Owners of early pianos, and people who furnish music rooms in the style of about 1815 to 1850, need a round, upholstered, adjustable piano stool. Players of different heights share one instrument, so each must be able to reset the seat alone, without tools, and then trust it to stay put. Modern office mechanisms spoil the room: no metal, plastic or lever may show at any playing height.

The stool stands on wooden floors in heated homes and small halls. It is often carried from room to room. Sitters lean towards the ends of the keyboard, so the load is seldom central. It joins to nothing but the floor.

We expect to sell 120 a year, made to order. Materials and labour together should stay under €400 a stool. There is no budget for moulds or castings.

We are a furniture workshop with joinery, CNC routing, turning, veneering, light metalwork, polishing and upholstery. Our regular suppliers cover hardwoods, sheet materials, steel sections, hardware, gas springs, foam, hair, textiles and hides.

| Need | Target or limit |
|---|---|
| Seat heights covered, at the crown, unloaded | 480 to 540 mm |
| Time to change the height by 60 mm | 20 s at most |
| Hand force to adjust the empty seat | 10 N at most |
| Height under a sitter | does not creep |
| Seat width | at least 300 mm |
| Whole stool, seen from above | within a 400 mm circle |
| Central proof load | 1,600 N |
| Leaning sitter, at any height | 1,100 N placed 100 mm off centre, no tipping or damage |
| Room humidity | 40 to 60%, still adjusts freely |
| Mass | 6 kg at most |
| Cost to make | under €400 |

# The design

**What the leaning sitter asks for**

The central 1,600 N is the easier case. The hard one is 1,100 N at 100 mm off centre: a moment of 110 Nm, at every height, on a stool that must fit a 400 mm circle.

That settles the number of legs. With three feet, the tipping line lies at half the foot radius from the axis. Even feet at the 200 mm limit put it at 100 mm, so there is no margin. Four feet put it at 0.71 of the radius. I let the feet touch the floor out to 166 mm, which gives about 117 mm. The feet span 340 mm and stay under a 350 mm seat, where nobody trips on them.

**Raising the seat with no metal in sight**

A gas spring is quick, but its column and lever show. A post with pegs has steps, and the player must lift the seat's whole weight, about 24 N, against a limit of 10 N. A steel screw shows as soon as the seat is up, and a common 4 mm pitch needs 15 turns for 60 mm. At two seconds a turn that is 30 s.

A wooden screw can be looked at. With a pitch of 8 mm, 60 mm takes 7.5 turns, or about 15 s. On a mean diameter of 38 mm the lead angle is atan(8 / 119) = 3.8°. Waxed wood with a friction of 0.2 holds up to 11°, so weight alone cannot wind the seat down.

The 110 Nm sets the diameter. A 30 mm thread, 4 mm deep, has a 22 mm root: 110,000 / 1,045 mm³ = 105 MPa, which is about where beech breaks. I choose 42 mm with a 34 mm root. Above the nut, the weakest section is then the 33.5 mm neck under the seat, at 110,000 / 3,690 = 30 MPa. Blunt crests resist chipping.

**Keeping a tall screw upright**

If the nut alone held the seat, 110 Nm over its 31 mm of full thread would mean side forces of about 3,500 N. So the spindle gets a plain 27 mm tail, which slides in a second guide 168 mm below the nut's middle. The side force falls to 110,000 / 168 = 655 N. The guide is the hub of a star of stretchers that ties the splayed legs anyway.

The nut is a beech block 40 mm deep across the frame. The thread is 130 mm long. The seat stops going down when the plate under it lands on the block, 22 mm below the usual setting of 481 mm. Going up, it stops 65 mm above that setting, when a beech pin through the thread's lower end meets the nut's underside. Leaving out the chamfers, 21 mm of full thread is engaged at the bottom and 31 mm at the top. At the worse end the shear at the spindle's thread root is 1,600 / (π × 34 × 21.5 × 7/8) = 0.8 MPa.

Beech swells about 0.4% across the grain for each point of moisture. Cut at 9% moisture, the spindle gains about two points in air of 60% humidity. That adds 0.34 mm to the 42 mm thread, so I give it 1.0 mm of play on the diameter. The tail has 0.5 mm.

**A round frame without short grain**

A solid disc would put two of the four leg joints across the grain, and a plywood disc shows its edge. I make the ring from four mahogany rails, 25 mm thick and 280 mm across, with the grain along each. Two side rails take the tenons of two cross rails and leave a 130 mm square opening. The nut block spans it, its 12 mm thick ends glued onto ledges in the side rails.

The joints are cut on plain boards. The four are glued up square, then routed round, moulded and mortised as one ring, so the moulding runs true across the joint lines.

Each leg has twin tenons, set along the rail's grain, so that all four cheeks glue long grain to long grain. The legs are mahogany sabre curves, made of arcs and one straight that a router follows, and taper from 33 mm thick at the top to 25 mm at the foot. Leaning straight over one leg puts about 700 N on its foot. Where the stretcher's hole weakens it, that is 31 Nm on about 2,900 mm³, or 11 MPa.

The stretchers are two identical bars, half-lapped, one turned over: one program for both.

**Fixing the seat to the screw**

The seat board is 25 mm plywood. A 48 mm tenon, 24 mm long, would meet the leaning moment with a peak pressure of 6M / dL² = 24 MPa on the socket. A plywood cleat, 18 mm thick, under the board deepens the socket to 42 mm, and the pressure falls to about 7 MPa before the glue helps. Inside the cleat the spindle swells to a 60 mm head. Its shoulder carries the board: 1,600 N on 820 mm² is 2 MPa. A beech dowel through cleat and head passes the turning force if the glue lets go.

**Upholstery to the price**

Stitched horsehair would suit the period, but it takes hours of handwork per seat. I use a bought flat foam round, 350 × 50 mm. The leather squeezes it to a dome, over a layer of wadding that lets the cover slide. Top panel and border are cut flat and sewn with a piping between them; a second piping hides the lower edge. Foam, piping cord, dowels, screws and tacks are stock items. No piece needs a mould.

**Order of assembly**

1. Glue up the ring, rout it, and glue in the nut block.
2. Glue the star, and push the legs onto its ends.
3. Lower the ring onto the leg tenons while the glue is open.
4. Glue the cleat to the spindle, then drill and pin both.
5. Glue pad and wadding to the board, pull the sewn cover over, and tack it.
6. Add the lower piping, then glue and screw the spindle to the board. Tack on a dust cloth.
7. Wax the spindle, but not the hole for its stop pin. Wind it in, then glue in the pin from between two legs.

**Check against the brief**

| Target | Verdict |
|---|---|
| 480 to 540 mm | Met: 459 to 546 mm |
| 60 mm in 20 s | 7.5 turns, about 15 s; to be tested |
| 10 N to adjust | About 1 N from the thread (24 N × 19 mm × 0.3 / 175 mm), plus drag; to be tested |
| No creep | Missed when a sitter swivels: 8 mm a turn. Met under weight alone: 3.8° against 11° |
| Seat at least 300 mm | Met: 350 mm |
| Within 400 mm | Met: 350 mm |
| No metal, plastic or lever in sight | Met as seen from the side or above. From underneath, 30 tack heads and the four screw heads sunk in the cleat can be seen. They must be covered and plugged, unless the buyer says that this view doesn't count |
| 1,600 N central | Not shown. Thread and seat joint are lightly stressed, but 400 N on each foot would twist the cross rails' tenons to 400 × 73 / 2 / 449 = 33 MPa against 8, if the stretchers take no share. Those joints must be strengthened first. Each ledge bends at 800 × 9.5 / 2,030 = 3.7 MPa, across the grain, where mahogany bears only a few MPa: it must be made deeper, or shown to get enough help from the rail beside it. Then to be tested |
| 1,100 N at 100 mm | Missed as drawn: it does not tip (117 mm), but the rail joints may break. Strength at full height to be tested once they are stronger |
| 40 to 60% humidity | 0.34 mm of swelling in 1.0 mm of play; to be tested |
| 6 kg | Estimated at 4.3 kg; to be weighed |
| €400 | Not costed: materials and hours must be priced before release. Foam, the shared stretcher program and mould-free pieces serve it |

The tail's root is the spindle's most stressed place. At full height, if the guide takes the whole moment, a 22 mm tail would see 655 × 132 / 1,045 = 83 MPa, close to breaking. At 27 mm it sees 655 × 132 / 1,932 = 45 MPa. The nut's turns take a share, but they may bed in at the ends, so I don't count on it. The hub is 43 mm across, which leaves over 7 mm of wood beside the bore in each stretcher bar; 38 mm would leave 5 mm. The arms curve at a radius of 230 mm, so that they are slim enough where they enter the legs. I test the tail first.

Without a stop, the thread would start to leave the nut 78 mm above the usual setting, and five turns later the seat would come free. The 8 mm pin prevents that. Beside its hole the spindle sees at most 655 × 144 / 2,430 = 39 MPa, less than the tail. The pin is glued, as a dry one could shrink and drop out. The thread is waxed in place: its upper part with the seat up, its lower part with the seat down. Only a repairer who wants the seat off has to drill the pin out. A sitter who swivels changes the height by 8 mm a turn. The cross rails' end joints are the other doubt: a foot load of 700 N, 73 mm outside their tenons, twists them with up to 51 Nm if the stretchers take no share. The two 26 × 8 mm tenons alone would each see 25,500 / (0.27 × 26 × 8²) = 57 MPa of shear, and mahogany breaks at about 8. So these joints must be strengthened, once the stretchers' share is worked out. They, the stop pin and the sloping grain at the feet also belong in the load test.

The model that follows has no stronger rail joints or ledges, nothing over the tack and screw heads, and no lock against swivelling. Next:

1. Settle the rail joints and the ledges, then load a stool at full height. Release waits for this.
2. Ask the buyer whether a swivelling sitter may change the height by 8 mm a turn. If not, a lock that is set by hand and stays out of sight has to be designed. Release waits for the answer, as the brief wants a seat that stays put.
3. Cover the tack heads and plug the screws, unless the buyer says that the view from underneath doesn't count. Then price materials and hours. Release waits for both.

design.py (build123d, millimetres) builds the pieces and their assembly, and ends with product, the parts list, where each made piece names the folder of its shop programs. Its other words: bodies: what moves as one, the first standing still; joins: how the copies of a body hold; joints: a tree, each at 0 in the pose drawn; holds_by: the pair that keeps a setting, or hand, or load; stops: copies that meet at the end of a range; order: each copy with the way it comes from, and how far; show: about six seconds of the product at work; seat: steadied by a rider; in_place: wound, tied or threaded where it sits; carries: the load of its use; yearly: how many are made in a year; spec: the ratings, loads, sizes and flows of such a product; lead: screwed in along its way.

FILE: design.py
"""Revolving piano stool: a leather seat on a wooden screw, in a round frame on four sabre legs."""
from math import asin, cos, degrees, radians, sqrt, tan

from build123d import *


FIT, GLUE = 0.2, 0.1  # play in routed joints and round the round tenons, taken off the tenon
EASE = 2  # radius on the edges of frame and legs
LEAD_IN = 1  # chamfer on the tenons of legs and spindle

# Moulding of rim and legs: a bead between two quirks along each edge
QUIRKS = (4.5, 8.5)  # from the edge
QUIRK_W, QUIRK_DEPTH = 1, 1.8
BEAD_R, BEAD_FLAT = 1.5, 0.1  # the beads' crowns are planed off with the face

# Frame
FRAME_R, FRAME_T, FRAME_TOP = 140, 25, 365
OPENING = 130
LINE_RADII, LINE_DEPTH = (108, 134), 0.6  # vee lines round the top
COVE_X, COVE_R = 123, 8  # a shallow hollow between them, as deep as they are
RAIL_TENON_Y, RAIL_TENON_W, RAIL_TENON_T, RAIL_TENON_L = 85, 26, 8, 22
MORTISE_ROOM = 1  # for glue, under each tenon

# Nut bridge: one plain block, threaded through
BRIDGE_L, BRIDGE_W = 168, 72
NUT_L, BRIDGE_LAP = 40, 12  # its depth, and that of the ends which lie in the side rails
HOUSING_R = 4  # corners of the bridge's housings

# Leg: x is measured from the stool's axis
LEG_H = FRAME_TOP - FRAME_T
LEG_T_TOP, LEG_T_FOOT = 33, 25
WAIST_Z, WAIST_IN, WAIST_OUT = 226, 95, 126
FRONT_R, BACK_R = 580, 450
BACK_UP, BACK_DOWN = 3, 20  # degrees that the back's arc runs above and below the waist
LEG_TOP_IN, FOOT_R = 97, 4
LEG_TENON_X, LEG_TENON_PITCH, LEG_TENON_W, LEG_TENON_T, LEG_TENON_L = 115, 20, 28, 8, 19  # twin tenons

# Stretchers
STRETCHER_Z, ARM_D = 177, 10
HUB_W, HUB_R, ARM_R = 43, 30, 230  # the hollow between two arms is a small arc between two large ones
ARM_END = 114
GUIDE_D = 27.5  # the tail's guide in the hub

# Spindle and its right-hand thread
THREAD_D, THREAD_DEPTH, PITCH, THREAD_ANGLE = 42, 4, 8, 60
ROOT_W, CREST_R, CREST_FLAT = 1, 1.8, 0.1
THREAD_PLAY, WAX = 0.5, 0.02  # a side; the film on the flanks that bear
TIP_Z, SHOULDER_Z, TAIL_D = 54, 247, 27
NECK_D, NECK_L, ROOT_FILLET = 33.5, 10, 3  # the thread runs out into a neck; neck and tail are rounded at their roots
HEAD_D, SOCKET_D = 60, 48  # the head fills the cleat and carries the board; the tenon above it fills the board
STOP_Z, STOP_ANGLE, STOP_PIN_L = 9, 45, 60  # stock beech dowel through the thread's lower end; it goes in between two legs

# Seat
SEAT_D, SEAT_BOTTOM, SEAT_TOP = 350, 404, 481
CROWN_R, CROWN_ANGLE, SHOULDER_R = 1100, 6.5, 72  # the dome is two arcs
SEAM_Z, UPPER_PIPING_D = 448, 6
LOWER_PIPING_R, LOWER_PIPING_D = 166, 4
SEAM_ALLOWANCE, LOWER_FLANGE, WADDING_Z = 6, 12, 452
BORDER_D, BORDER_R, BORDER_CORNER = 348, 100, 3
FOLD_R = 2  # where border and top panel turn into the seam
LEATHER_T, WADDING_T, CLOTH_T = 1, 3, 0.5
SKIVED_T, PLY_GAP, CREASE_R = 0.5, 0.1, 0.5  # the piping's leather is skived, and its flange has two plies
FOAM_D, FOAM_T = 350, 50  # the pad before the cover squeezes it
TURN_UNDER_D, CLOTH_D = 280, 324
BOARD_T, VENT_D, VENT_CIRCLE, VENTS = 25, 10, 200, 6
CLEAT_L, CLEAT_W, CLEAT_T, CLEAT_CORNER = 140, 90, 18, 12
PIN_D, PIN_L = 8, CLEAT_W  # stock beech dowel
SCREW_D, SCREW_L, SCREW_SINK, SCREW_X, SCREW_Y = 4, 35, 3, 100, 60
CLEARANCE_D, PILOT_D, PILOT_DEPTH = 4.5, 2.8, 21  # for 4 mm countersunk wood screws
TACK_D, TACK_L, TACK_HEAD_D, TACK_HEAD_T = 1.2, 13, 5, 0.6
BORDER_TACK_CIRCLE, BORDER_TACKS, CLOTH_TACK_CIRCLE, CLOTH_TACKS = 296, 72, 314, 30

# Worked out
LEG_TAPER = degrees(asin((LEG_T_TOP - LEG_T_FOOT) / 2 / LEG_H))
STRETCHER_T = ARM_D - GLUE
BOARD_Z = SEAT_BOTTOM + LEATHER_T
CLEAT_Z = BOARD_Z - CLEAT_T
NUT_Z = FRAME_TOP - NUT_L
SPINDLE_TENON_L = BOARD_T - MORTISE_ROOM
THREAD_L = CLEAT_Z - NECK_L - SHOULDER_Z
THREAD_CHAMFER = (THREAD_D - NECK_D) / 2
ROOT_R = THREAD_D / 2 - THREAD_DEPTH
BACKLASH = 2 * THREAD_PLAY * tan(radians(THREAD_ANGLE / 2))
NUT_START = (SHOULDER_Z + PITCH / 2 + BACKLASH / 2 - WAX - NUT_Z) % PITCH  # the seat's weight lays flank on flank
BORDER_TOP = SEAM_Z - UPPER_PIPING_D / 2
FLANGE_T = 2 * SKIVED_T + PLY_GAP
PANEL_Z = BORDER_TOP + FLANGE_T
PIPING_R = (SEAT_D - UPPER_PIPING_D) / 2
SEAM_EDGE_R = SEAT_D / 2 - UPPER_PIPING_D - SEAM_ALLOWANCE  # where the three layers of the seam end, inside the seat
LOWER_PIPING_Z = SEAT_BOTTOM - LOWER_PIPING_D / 2
CLOTH_Z = SEAT_BOTTOM - FLANGE_T - CLOTH_T
DROP = CLEAT_Z - FRAME_TOP  # until the cleat lands on the bridge
RISE = NUT_Z - SHOULDER_Z - STOP_Z - (PIN_D - GLUE / 2) / 2  # until the stop pin meets the bridge
ON_Z = (Align.CENTER, Align.CENTER, Align.MIN)


def quirk_section():
    """One quirk with the flanks of its two beads; the face is x = 0, the wood lies at -x."""
    half, sunk = QUIRK_W / 2, BEAD_FLAT - BEAD_R
    with BuildSketch() as quirk:
        with BuildLine():
            flank = CenterArc((sunk, half + BEAD_R), BEAD_R, -90, 90)
            Polyline((-QUIRK_DEPTH, 0), (-QUIRK_DEPTH, half), flank @ 0)
            Polyline(flank @ 1, (1, half + BEAD_R), (1, 0))
            mirror(about=Plane.XZ)
        make_face()
    return quirk.sketch


def twin_tenons(play):
    """A leg's tenons from above: they lie along the rail's grain, so that all four cheeks are glued to long grain."""
    with BuildSketch() as twins:
        with Locations((LEG_TENON_X, 0)), GridLocations(LEG_TENON_PITCH, 0, 2, 1):
            SlotOverall(LEG_TENON_W - play, LEG_TENON_T - play, rotation=90)
    return twins.sketch


def frame_disc():
    """The round that the four rails make together; it is moulded and mortised for the legs after they are glued."""
    quirk, mortises = quirk_section(), twin_tenons(0)
    with BuildPart() as disc:
        with BuildSketch(Plane.XZ) as section:
            Rectangle(FRAME_R, FRAME_T, align=Align.MIN)
            fillet(section.vertices().group_by(Axis.X)[-1], EASE)
            with Locations(*[(FRAME_R, z) for q in QUIRKS for z in (q, FRAME_T - q)]):
                add(quirk, mode=Mode.SUBTRACT)
            with Locations(*[(r, FRAME_T) for r in LINE_RADII]):
                RegularPolygon(LINE_DEPTH, 4, mode=Mode.SUBTRACT)
            with Locations((COVE_X, FRAME_T + COVE_R - LINE_DEPTH)):
                Circle(COVE_R, mode=Mode.SUBTRACT)
        revolve(axis=Axis.Z)
        with BuildSketch():
            with PolarLocations(0, 4):
                add(mortises)
        extrude(amount=LEG_TENON_L + MORTISE_ROOM, mode=Mode.SUBTRACT)
    return disc.part


def make_side_rail():
    disc = frame_disc()
    joint = Plane.YZ.offset(OPENING / 2)
    with BuildPart() as rail:
        add(disc)
        split(bisect_by=joint)
        with BuildSketch(Plane.XY.offset(FRAME_T)):
            RectangleRounded(BRIDGE_L, BRIDGE_W, HOUSING_R)
        extrude(amount=-BRIDGE_LAP, mode=Mode.SUBTRACT)
        with BuildSketch(joint):
            with Locations((-RAIL_TENON_Y, FRAME_T / 2), (RAIL_TENON_Y, FRAME_T / 2)):
                SlotOverall(RAIL_TENON_W, RAIL_TENON_T)
        extrude(amount=RAIL_TENON_L + MORTISE_ROOM, mode=Mode.SUBTRACT)
    return rail.part


def make_cross_rail():
    disc = frame_disc()
    with BuildPart() as rail:
        add(disc)
        with Locations((0, OPENING / 2)):
            Box(OPENING, FRAME_R, FRAME_T, align=(Align.CENTER, Align.MIN, Align.MIN), mode=Mode.INTERSECT)
        with BuildSketch(Plane.YZ.offset(OPENING / 2), Plane.YZ.offset(-OPENING / 2 - RAIL_TENON_L)):
            with Locations((RAIL_TENON_Y, FRAME_T / 2)):
                SlotOverall(RAIL_TENON_W - FIT, RAIL_TENON_T - FIT)
        extrude(amount=RAIL_TENON_L)
    return rail.part


def thread_groove(section, start, turns):
    """A section in the XZ plane, wound about Z from the height start; one solid a turn."""
    with BuildPart() as turn:
        with BuildLine():
            Helix(PITCH, PITCH, ROOT_R)
        with BuildSketch(Plane.XZ):
            add(section)
        sweep(is_frenet=True)
    return [Pos(Z=start + k * PITCH) * turn.part for k in range(turns)]


def crest_centre():
    """Centre of the round on the spindle's crest: its radius, and its height over the groove's middle."""
    r, half = THREAD_D / 2 + CREST_FLAT - CREST_R, radians(THREAD_ANGLE / 2)
    return Vector(r, ROOT_W / 2 + (r - ROOT_R) * tan(half) + CREST_R / cos(half))


def spindle_groove_section():
    """A vee with a flat root, whose flanks round off into the crests."""
    half = THREAD_ANGLE / 2
    with BuildSketch() as groove:
        with BuildLine():
            crest = CenterArc(crest_centre(), CREST_R, half - 90, 90 - half)
            Polyline((ROOT_R, 0), (ROOT_R, ROOT_W / 2), crest @ 0)
            Polyline(crest @ 1, (THREAD_D / 2 + 1, crest_centre().Y), (THREAD_D / 2 + 1, 0))
            mirror(about=Plane.XZ)
        make_face()
    return groove.sketch


def nut_groove_width(r):
    """The spindle's ridge at the radius r, with its play."""
    return PITCH - ROOT_W + BACKLASH - 2 * (r - ROOT_R) * tan(radians(THREAD_ANGLE / 2))


def make_nut_bridge():
    inner, outer = ROOT_R + THREAD_PLAY / 2, THREAD_D / 2 + THREAD_PLAY
    with BuildSketch() as section:
        Polygon(*[(r, side * nut_groove_width(r) / 2) for r, side in ((inner, -1), (outer, -1), (outer, 1), (inner, 1))], align=None)
    grooves = thread_groove(section.sketch, NUT_START - 2 * PITCH, NUT_L // PITCH + 3)
    with BuildPart() as bridge:
        Box(OPENING - FIT, BRIDGE_W - FIT, NUT_L, align=ON_Z)
        with BuildSketch(Plane.XY.offset(NUT_L)):
            RectangleRounded(BRIDGE_L - FIT, BRIDGE_W - FIT, HOUSING_R)
        extrude(amount=-BRIDGE_LAP)
        Hole(ROOT_R + THREAD_PLAY)
        chamfer(bridge.edges(Select.LAST).filter_by(GeomType.CIRCLE), THREAD_CHAMFER)
        for groove in grooves:
            add(groove, mode=Mode.SUBTRACT)
    return bridge.part


def make_spindle():
    """The origin is at the lower end of the thread."""
    tip, head, neck_r = TIP_Z - SHOULDER_Z, THREAD_L + NECK_L, NECK_D / 2
    grooves = thread_groove(spindle_groove_section(), -PITCH, THREAD_L // PITCH + 2)
    with BuildPart() as spindle:
        with BuildSketch(Plane.XZ):
            with BuildLine():
                end = CenterArc((0, tip + TAIL_D / 2), TAIL_D / 2, -90, 90)
                tail = FilletPolyline(end @ 1, (TAIL_D / 2, 0), (neck_r, 0), radius=ROOT_FILLET)
                neck = FilletPolyline((neck_r, THREAD_L), (neck_r, head), (SOCKET_D / 2, head), radius=ROOT_FILLET)
                Polyline(tail @ 1, (THREAD_D / 2, THREAD_CHAMFER), (THREAD_D / 2, THREAD_L - THREAD_CHAMFER), neck @ 0)
                Polyline(neck @ 1, (0, head), end @ 0)
            make_face()
        revolve(axis=Axis.Z)
        for groove in grooves:
            add(groove, mode=Mode.SUBTRACT)
        for d, z, height in ((HEAD_D, head, CLEAT_T), (SOCKET_D, head + CLEAT_T, SPINDLE_TENON_L)):
            with Locations((0, 0, z)):
                Cylinder((d - GLUE) / 2, height, align=ON_Z)
            chamfer(spindle.edges().sort_by(Axis.Z)[-1], LEAD_IN)
        with Locations(Location((0, 0, STOP_Z), (0, 0, STOP_ANGLE))):
            Cylinder(PIN_D / 2, STOP_PIN_L, rotation=(90, 0, 0), mode=Mode.SUBTRACT)
        with Locations((0, 0, head + CLEAT_T / 2)):
            Cylinder(PIN_D / 2, PIN_L, rotation=(90, 0, 0), mode=Mode.SUBTRACT)
    return spindle.part


def leg_outline():
    """The leg from the side: x from the stool's axis, y from the floor."""
    with BuildSketch() as outline:
        with BuildLine():
            back = CenterArc((WAIST_IN + BACK_R, WAIST_Z), BACK_R, 180 - BACK_UP, BACK_UP + BACK_DOWN)
            neck = TangentArc(back @ 0, (LEG_TOP_IN, LEG_H), tangent=-(back % 0))
            shin = PolarLine(back @ 1, (back @ 1).Y / cos(radians(BACK_DOWN)), BACK_DOWN - 90)
            up, down = (degrees(asin(z / FRONT_R)) for z in (LEG_H - WAIST_Z, WAIST_Z))
            front = CenterArc((WAIST_OUT + FRONT_R, WAIST_Z), FRONT_R, 180 - up, up + down)
            Line(neck @ 1, front @ 0)
            Line(shin @ 1, front @ 1)
        make_face()
        fillet(outline.vertices().group_by(Axis.Y)[0], FOOT_R)
    return outline.sketch


def make_leg():
    outline, quirk, tenons = leg_outline(), quirk_section(), twin_tenons(FIT)
    side = Plane(Location((0, -LEG_T_FOOT / 2, 0), (90 + LEG_TAPER, 0, 0)))
    centre = side.from_local_coords((WAIST_OUT + FRONT_R, WAIST_Z))
    with BuildPart() as leg:
        with BuildSketch(Plane.XZ):
            add(outline)
        extrude(amount=LEG_T_TOP)
        split(bisect_by=side, keep=Keep.BOTTOM)
        rim = leg.faces().filter_by(GeomType.PLANE).sort_by(Axis.Y)[0].edges()
        fillet(rim.sort_by(Axis.Z)[:-1], EASE)
        with BuildSketch(Plane(centre, x_dir=(1, 0, 0), z_dir=side.y_dir)):
            with Locations(*[(-FRONT_R, q) for q in QUIRKS]):
                add(quirk)
        revolve(axis=Axis(centre, side.z_dir), mode=Mode.SUBTRACT)
        mirror(about=Plane.XZ)
        with BuildSketch(Plane.XY.offset(LEG_H)):
            add(tenons)
        extrude(amount=LEG_TENON_L)
        chamfer(leg.edges().group_by(Axis.Z)[-1], LEAD_IN)
        with BuildSketch(Plane.YZ):
            with Locations((0, STRETCHER_Z)):
                Circle(ARM_D / 2)
        extrude(amount=ARM_END + MORTISE_ROOM, mode=Mode.SUBTRACT)
    return leg.part


def stretcher_hollow():
    """The edge between two arms, from the end of the x arm to the end of the y arm."""
    half, c = STRETCHER_T / 2, HUB_W / 2 + HUB_R / sqrt(2)
    angle = degrees(asin((half + ARM_R - c) / (ARM_R - HUB_R)))
    with BuildLine() as hollow:
        hub = CenterArc((c, c), HUB_R, 180 + angle, 90 - 2 * angle)
        arm = JernArc(hub @ 0, -(hub % 0), ARM_R, 90 - angle)
        end = Line(arm @ 1, (ARM_END, half))
        mirror([arm, end], about=Plane((0, 0, 0), z_dir=(1, -1, 0)))
    return hollow.wire()


def stretcher_outline():
    """The star that both bars make together."""
    hollow, half = stretcher_hollow(), STRETCHER_T / 2
    with BuildSketch() as star:
        with BuildLine():
            for angle in range(0, 360, 90):
                add(hollow.rotate(Axis.Z, angle))
                Line(*[Vector(ARM_END, y).rotate(Axis.Z, angle) for y in (-half, half)])
        make_face()
    return star.sketch


def make_stretcher():
    """One bar of the star, with its half lap upward; the other bar is the same, turned over."""
    star, half = stretcher_outline(), STRETCHER_T / 2
    with BuildPart() as bar:
        with BuildSketch():
            add(star)
        extrude(amount=half, both=True)
        fillet([e for e in bar.edges() if e.length > ARM_D and abs(e.center().Z) > 1], half - GLUE / 2)
        Box(2 * ARM_END, HUB_W - FIT, ARM_D, mode=Mode.INTERSECT)
        Box(HUB_W, HUB_W, ARM_D, align=ON_Z, mode=Mode.SUBTRACT)
        Hole(GUIDE_D / 2)
    return bar.part


def dome_section(inset):
    """Half the seat's section under its dome, so far below the leather's face."""
    with BuildSketch() as dome:
        with BuildLine():
            crown = CenterArc((0, SEAT_TOP - CROWN_R), CROWN_R - inset, 90, -CROWN_ANGLE)
            shoulder = JernArc(crown @ 1, crown % 1, SHOULDER_R - inset, CROWN_ANGLE - 90)
            Polyline(shoulder @ 1, (0, (shoulder @ 1).Y), crown @ 0)
        make_face()
    return dome.sketch


def border_corner():
    """Centre of the round where the border turns under the board."""
    z = SEAT_BOTTOM + BORDER_CORNER
    return Vector(BORDER_D / 2 - BORDER_R + sqrt((BORDER_R - BORDER_CORNER) ** 2 - (BORDER_TOP - z) ** 2), z)


def side_section(inset):
    """Half the seat's section inside its border, so far behind the leather's face."""
    with BuildSketch() as side:
        with BuildLine():
            bottom = Line((0, SEAT_BOTTOM + inset), (border_corner().X, SEAT_BOTTOM + inset))
            lean = degrees(asin((BORDER_TOP - border_corner().Y) / (BORDER_R - BORDER_CORNER)))
            corner = JernArc(bottom @ 1, (1, 0), BORDER_CORNER - inset, 90 - lean)
            wall = JernArc(corner @ 1, corner % 1, BORDER_R - inset, lean)
            Polyline(wall @ 1, ((wall @ 1).X, SEAT_TOP), (0, SEAT_TOP), bottom @ 0)
        make_face()
    return side.sketch


def border_section(inset):
    """The side, folded in under the upper piping."""
    side = side_section(inset)
    with BuildSketch() as border:
        add(side)
        Rectangle(SEAT_D, BORDER_TOP - inset, align=Align.MIN, mode=Mode.INTERSECT)
        fillet(border.vertices().group_by(Axis.Y)[-1].sort_by(Axis.X)[-1], FOLD_R - inset)
    return border.sketch


def panel_section(inset):
    """The dome, tucked round the upper piping and folded in over its flange."""
    dome = dome_section(inset)
    with BuildSketch() as panel:
        add(dome)
        Rectangle(SEAT_D, PANEL_Z + inset, align=Align.MIN, mode=Mode.SUBTRACT)
        with Locations((PIPING_R, SEAM_Z)):
            Circle(UPPER_PIPING_D / 2 + inset, mode=Mode.SUBTRACT)
        fillet(panel.vertices().group_by(Axis.Y)[0].sort_by(Axis.X)[-1], FOLD_R - inset)
    return panel.sketch


def seat_layer(section, z0, z1):
    """A section of the seat revolved, between two heights; the origin is at z0."""
    with BuildPart() as layer:
        with BuildSketch(Plane.XZ):
            with Locations((0, -z0)):
                add(section)
            Rectangle(SEAT_D, z1 - z0, align=Align.MIN, mode=Mode.INTERSECT)
        revolve(axis=Axis.Z)
    return layer.part


def make_seat_board():
    blank = seat_layer(side_section(LEATHER_T), BOARD_Z, BOARD_Z + BOARD_T)
    with BuildPart() as board:
        add(blank)
        Hole(SOCKET_D / 2)
        with PolarLocations(VENT_CIRCLE / 2, VENTS):
            Hole(VENT_D / 2)
        with GridLocations(SCREW_X, SCREW_Y, 2, 2):
            Cylinder(PILOT_D / 2, PILOT_DEPTH, align=ON_Z, mode=Mode.SUBTRACT)
    return board.part


def make_pad():
    side, dome = side_section(LEATHER_T), dome_section(LEATHER_T + WADDING_T)
    with BuildSketch() as pad:
        add(side)
        add(dome, mode=Mode.INTERSECT)
        with Locations((SEAM_EDGE_R, BORDER_TOP - LEATHER_T)):
            Rectangle(SEAT_D, FLANGE_T + 2 * LEATHER_T, align=Align.MIN, mode=Mode.SUBTRACT)
    return seat_layer(pad.sketch, BOARD_Z + BOARD_T, SEAT_TOP)


def make_wadding():
    return seat_layer(dome_section(LEATHER_T) - dome_section(LEATHER_T + WADDING_T), WADDING_Z, SEAT_TOP)


def make_top_panel():
    shell = seat_layer(panel_section(0) - panel_section(LEATHER_T), PANEL_Z, SEAT_TOP)
    with BuildPart() as panel:
        add(shell)
        Cylinder(SEAM_EDGE_R, LEATHER_T, align=ON_Z, mode=Mode.SUBTRACT)
    return panel.part


def make_border():
    shell = seat_layer(border_section(0) - border_section(LEATHER_T), SEAT_BOTTOM, BORDER_TOP)
    with BuildPart() as border:
        add(shell)
        Hole(TURN_UNDER_D / 2)
        with Locations((0, 0, BORDER_TOP - SEAT_BOTTOM)):
            Hole(SEAM_EDGE_R, LEATHER_T)
    return border.part


def piping_section(radius, d, flange, side, inset):
    """A round with a flange that lies inward, below (side -1) or above (1) it; so far behind the leather's face."""
    with BuildSketch() as section:
        with Locations((radius, 0)):
            Circle(d / 2 - inset)
        with Locations((radius, side * (d - FLANGE_T) / 2)):
            Rectangle(d / 2 + flange, FLANGE_T - 2 * inset, align=(Align.MAX, Align.CENTER))
        fillet(section.vertices().sort_by(Axis.X)[2], CREASE_R + inset)
    return section.sketch


def piping(*sizes):
    """A skived strip folded round a cord; its two edges make the flange by which it is sewn or tacked."""
    strip = piping_section(*sizes, 0) - piping_section(*sizes, SKIVED_T)
    with BuildPart() as sleeve:
        with BuildSketch(Plane.XZ):
            add(strip)
        revolve(axis=Axis.Z)
    return sleeve.part


def make_upper_piping():
    return piping(PIPING_R, UPPER_PIPING_D, SEAM_ALLOWANCE, -1)


def make_lower_piping():
    return piping(LOWER_PIPING_R, LOWER_PIPING_D, LOWER_FLANGE, 1)


def make_upper_cord():
    with BuildPart() as cord:
        Torus(PIPING_R, UPPER_PIPING_D / 2 - SKIVED_T)
    return cord.part

def make_lower_cord():
    with BuildPart() as cord:
        Torus(LOWER_PIPING_R, LOWER_PIPING_D / 2 - SKIVED_T)
    return cord.part


def make_dust_cloth():
    with BuildPart() as cloth:
        with BuildSketch():
            Circle(CLOTH_D / 2)
            RectangleRounded(CLEAT_L + 1, CLEAT_W + 1, CLEAT_CORNER, mode=Mode.SUBTRACT)
        extrude(amount=CLOTH_T)
    return cloth.part


def make_cleat():
    with BuildPart() as cleat:
        with BuildSketch():
            RectangleRounded(CLEAT_L, CLEAT_W, CLEAT_CORNER)
        extrude(amount=CLEAT_T)
        fillet(cleat.edges().group_by(Axis.Z)[0], EASE)
        Hole(HEAD_D / 2)
        with Locations(Plane.XY.reverse()), GridLocations(SCREW_X, SCREW_Y, 2, 2):
            CounterSinkHole(CLEARANCE_D / 2, SCREW_D + SCREW_SINK, counter_sink_angle=90)
        with Locations((0, 0, CLEAT_T / 2)):
            Cylinder(PIN_D / 2, CLEAT_W, rotation=(90, 0, 0), mode=Mode.SUBTRACT)
    return cleat.part


def make_cross_pin():
    with BuildPart() as pin:
        Cylinder((PIN_D - GLUE / 2) / 2, PIN_L)
    return pin.part


def make_stop_pin():
    with BuildPart() as pin:
        Cylinder((PIN_D - GLUE / 2) / 2, STOP_PIN_L, rotation=(90, 0, 0))
    return pin.part


def make_screw():
    with BuildPart() as screw:
        with BuildSketch(Plane.XZ):
            r = SCREW_D / 2
            Polygon((0, 0), (0, -SCREW_L), (0.1, -SCREW_L), (r, 1.2 * SCREW_D - SCREW_L), (r, -r), (SCREW_D, 0), align=None)
        revolve(axis=Axis.Z)
    return screw.part


def make_tack():
    with BuildPart() as tack:
        Cylinder(TACK_HEAD_D / 2, TACK_HEAD_T, align=ON_Z)
        Cylinder(TACK_D / 2, TACK_L, align=(Align.CENTER, Align.CENTER, Align.MAX))
        chamfer(tack.edges().sort_by(Axis.Z)[0], TACK_D / 3)
    return tack.part


def copies(name, count):
    return [f"{name}-{k + 1}" for k in range(count)]


def made(name, material, finish):
    return {name: {"folder": name.lower().replace(" ", "_"), "material": material, "finish": finish}}


def put(names, way, travel):
    return {"put": names, "from": way, "travel": travel}


if __name__ == "__main__":
    side_rail, cross_rail, leg, stretcher = make_side_rail(), make_cross_rail(), make_leg(), make_stretcher()
    screw, tack = make_screw(), make_tack()
    assembly = Compound(children=[
        *[Location((0, 0, LEG_H), angle) * side_rail for angle in (0, 180)],  # Side rail
        *[Location((0, 0, LEG_H), angle) * cross_rail for angle in (0, 180)],  # Cross rail
        Location((0, 0, NUT_Z)) * make_nut_bridge(),  # Nut bridge-1
        *[place * leg for place in PolarLocations(0, 4)],  # Leg
        Location((0, 0, STRETCHER_Z)) * stretcher,  # Stretcher-1
        Location((0, 0, STRETCHER_Z), (180, 0, 90)) * stretcher,  # Stretcher-2
        Location((0, 0, SHOULDER_Z)) * make_spindle(),  # Spindle-1
        Location((0, 0, CLEAT_Z)) * make_cleat(),  # Cleat-1
        Location((0, 0, CLEAT_Z + CLEAT_T / 2), (90, 0, 0)) * make_cross_pin(),  # Cross pin-1
        Location((0, 0, SHOULDER_Z + STOP_Z), (0, 0, STOP_ANGLE)) * make_stop_pin(),  # Stop pin-1
        *[place * Location((0, 0, CLEAT_Z + SCREW_SINK), (180, 0, 0)) * screw for place in GridLocations(SCREW_X, SCREW_Y, 2, 2)],  # Screw
        Location((0, 0, BOARD_Z)) * make_seat_board(),  # Seat board-1
        Location((0, 0, BOARD_Z + BOARD_T)) * make_pad(),  # Pad-1
        Location((0, 0, WADDING_Z)) * make_wadding(),  # Wadding-1
        Location((0, 0, PANEL_Z)) * make_top_panel(),  # Top panel-1
        Location((0, 0, SEAT_BOTTOM)) * make_border(),  # Border-1
        Location((0, 0, SEAM_Z)) * make_upper_piping(),  # Upper piping-1
        Location((0, 0, SEAM_Z)) * make_upper_cord(),  # Upper cord-1
        Location((0, 0, LOWER_PIPING_Z)) * make_lower_piping(),  # Lower piping-1
        Location((0, 0, LOWER_PIPING_Z)) * make_lower_cord(),  # Lower cord-1
        Location((0, 0, CLOTH_Z)) * make_dust_cloth(),  # Dust cloth-1
        *[place * Location((0, 0, SEAT_BOTTOM), (180, 0, 0)) * tack for place in PolarLocations(BORDER_TACK_CIRCLE / 2, BORDER_TACKS)],  # Tack
        *[place * Location((0, 0, CLOTH_Z), (180, 0, 0)) * tack for place in PolarLocations(CLOTH_TACK_CIRCLE / 2, CLOTH_TACKS)],  # Tack
    ])

UP, DOWN = [0, 0, 1], [0, 0, -1]
WOOD = "#4a1f12 mahogany"  # stained and varnished; the spindle is stained and oiled; glue faces are masked and stay bare
GREEN = "#28321f leather"
TURN = 360 / PITCH  # degrees for each mm of lift
TACKS = copies("Tack", BORDER_TACKS + CLOTH_TACKS)
product = {
    "name": "Revolving piano stool",
    "yearly": 120,
    "pieces": {
        **made("Side rail", "mahogany", WOOD),
        **made("Cross rail", "mahogany", WOOD),
        **made("Nut bridge", "beech", WOOD),
        **made("Leg", "mahogany", WOOD),
        **made("Stretcher", "mahogany", WOOD),
        **made("Spindle", "beech", WOOD),
        **made("Cleat", "plywood", WOOD),  # cross-banded: it neither splits at the socket nor moves against the board
        **made("Seat board", "plywood", "plywood"),
        **made("Wadding", "felt", "white felt"),  # polyester wadding
        **made("Top panel", "leather", GREEN),
        **made("Border", "leather", GREEN),
        **made("Upper piping", "leather", GREEN),
        **made("Lower piping", "leather", GREEN),
        **made("Dust cloth", "fabric", "black fabric"),  # non-woven, so its edges don't fray
        "Pad": {"bought": f"round seat foam {FOAM_D} x {FOAM_T}, 50 kg/m3", "material": "foam", "finish": "foam"},
        "Upper cord": {"bought": f"cotton piping cord {UPPER_PIPING_D - 2 * SKIVED_T:g} mm", "material": "fabric", "finish": "white fabric"},
        "Lower cord": {"bought": f"cotton piping cord {LOWER_PIPING_D - 2 * SKIVED_T:g} mm", "material": "fabric", "finish": "white fabric"},
        "Cross pin": {"bought": f"beech dowel {PIN_D} x {PIN_L}", "material": "beech", "finish": "beech"},
        "Stop pin": {"bought": f"beech dowel {PIN_D} x {STOP_PIN_L}", "material": "beech", "finish": WOOD},  # its ends show, so they are stained
        "Screw": {"bought": f"WOOD {SCREW_D}x{SCREW_L}"},
        "Tack": {"bought": f"upholstery nail {TACK_D} x {TACK_L}", "material": "cold-heading steel C10C", "finish": "blackened steel"},
    },
    "bodies": {
        "base": copies("Leg", 4),
        "seat": ["Spindle-1", "Cleat-1", "Cross pin-1", "Stop pin-1", "Seat board-1", "Pad-1", "Wadding-1", "Top panel-1", "Border-1",
                 "Upper piping-1", "Upper cord-1", "Lower piping-1", "Lower cord-1", "Dust cloth-1", *copies("Screw", 4), *TACKS],
    },
    "joins": [
        *[[side, other, "glue"] for side in copies("Side rail", 2) for other in (*copies("Cross rail", 2), "Nut bridge-1")],
        *[[leg, rail, "glue"] for leg, rail in zip(copies("Leg", 4), ("Side rail-1", "Cross rail-1", "Side rail-2", "Cross rail-2"))],
        *[[leg, bar, "glue"] for leg, bar in zip(copies("Leg", 4), 2 * copies("Stretcher", 2))],
        ["Stretcher-1", "Stretcher-2", "glue"],
        ["Spindle-1", "Cleat-1", "glue"], ["Cross pin-1", "Cleat-1", "glue"], ["Cross pin-1", "Spindle-1", "glue"],
        ["Stop pin-1", "Spindle-1", "glue"],
        ["Cleat-1", "Seat board-1", "glue"], ["Spindle-1", "Seat board-1", "glue"],
        ["Pad-1", "Seat board-1", "glue"], ["Wadding-1", "Pad-1", "glue"],
        ["Top panel-1", "Upper piping-1", "sew"], ["Border-1", "Upper piping-1", "sew"],  # one seam through all three
        ["Upper cord-1", "Upper piping-1", "sew"], ["Lower cord-1", "Lower piping-1", "sew"],
        ["Border-1", "Lower piping-1", "glue"],  # and tacked with the dust cloth; the border has its own ring of tacks
    ],
    # The seat's weight presses flank on flank, and the lead angle is under 4 degrees, so it stays where it is wound.
    # It turns from -DROP, where the cleat lands on the bridge, to RISE, where the stop pin meets the bridge from below.
    "joints": [{"name": "height", "type": "screw", "on": "base", "moves": "seat", "at": [0, 0, FRAME_TOP], "axis": UP,
                "pitch": PITCH, "range": [-DROP * TURN, RISE * TURN], "holds_by": ["Spindle-1", "Nut bridge-1"]}],
    "stops": [{"joint": "height", "at": -DROP * TURN, "between": ["Cleat-1", "Nut bridge-1"]},
              {"joint": "height", "at": RISE * TURN, "between": ["Stop pin-1", "Nut bridge-1"]}],
    "order": [
        {"put": ["Stretcher-1"]},
        put(["Stretcher-2"], UP, 20),
        put(["Leg-1"], [1, 0, 0], 40), put(["Leg-2"], [0, 1, 0], 40), put(["Leg-3"], [-1, 0, 0], 40), put(["Leg-4"], [0, -1, 0], 40),
        {"group": "frame", "steps": [
            {"put": ["Side rail-1"]},
            put(copies("Cross rail", 2), [-1, 0, 0], 40),
            put(["Side rail-2"], [-1, 0, 0], 40),  # glued up square, then routed round in one piece
            put(["Nut bridge-1"], UP, 50)]},
        put(["@frame"], UP, 40),
        {"group": "screw", "steps": [
            {"put": ["Spindle-1"]},
            put(["Cleat-1"], UP, 50),
            put(["Cross pin-1"], [0, -1, 0], PIN_L + 10)]},  # its hole is drilled through both once the glue has set
        {"group": "upper welt", "steps": [{"put": ["Upper cord-1"]}, {"put": ["Upper piping-1"], "in_place": "wound"}]},
        {"group": "lower welt", "steps": [{"put": ["Lower cord-1"]}, {"put": ["Lower piping-1"], "in_place": "wound"}]},
        {"group": "cover", "steps": [
            {"put": ["Top panel-1"]},
            put(["@upper welt"], DOWN, 20),
            put(["Border-1"], DOWN, 20)]},
        {"group": "seat", "steps": [
            {"put": ["Seat board-1"]},
            put(["Pad-1"], UP, 30),
            put(["Wadding-1"], UP, 50),
            put(["@cover"], UP, 100),  # the border hangs straight, wider than the board, and is turned under afterwards
            put(TACKS[:BORDER_TACKS], DOWN, 25),  # the leather is strained and tacked off, opposite sides in turn
            put(["@lower welt"], DOWN, 20),
            put(["@screw"], DOWN, 40),
            put(copies("Screw", 4), DOWN, 40),
            put(["Dust cloth-1"], DOWN, CLOTH_Z - TIP_Z + 10),
            put(TACKS[BORDER_TACKS:], DOWN, 25)]},  # through cloth, piping flange and border
        {**put(["@seat"], UP, FRAME_TOP - TIP_Z + 10), "lead": PITCH, "at": [0, 0, FRAME_TOP]},  # thread and tail are rubbed with wax first
        put(["Stop pin-1"], [1, -1, 0], STOP_PIN_L + 10),  # between two legs
    ],
    "show": [{"move": {"height": RISE * TURN}, "seconds": 2.5}, {"move": {"height": -DROP * TURN}, "seconds": 3},
             {"move": {"height": 0}, "seconds": 1}],
    "carries": [{"on": ["Top panel-1"], "newtons": 1100}],
    "spec": {"size": [SEAT_D, SEAT_D, SEAT_TOP],
             "work": [{"drive": "height", "by": "hand", "out": "height", "travel": (RISE + DROP) * TURN}],
             "loads": [{"on": "Seat board-1", "newtons": 1600, "way": DOWN, "at": [0, 0, BOARD_Z + BOARD_T]},  # proof load
                       {"on": "Seat board-1", "newtons": 1100, "way": DOWN, "at": [100, 0, BOARD_Z + BOARD_T]}]},  # a sitter off centre
}
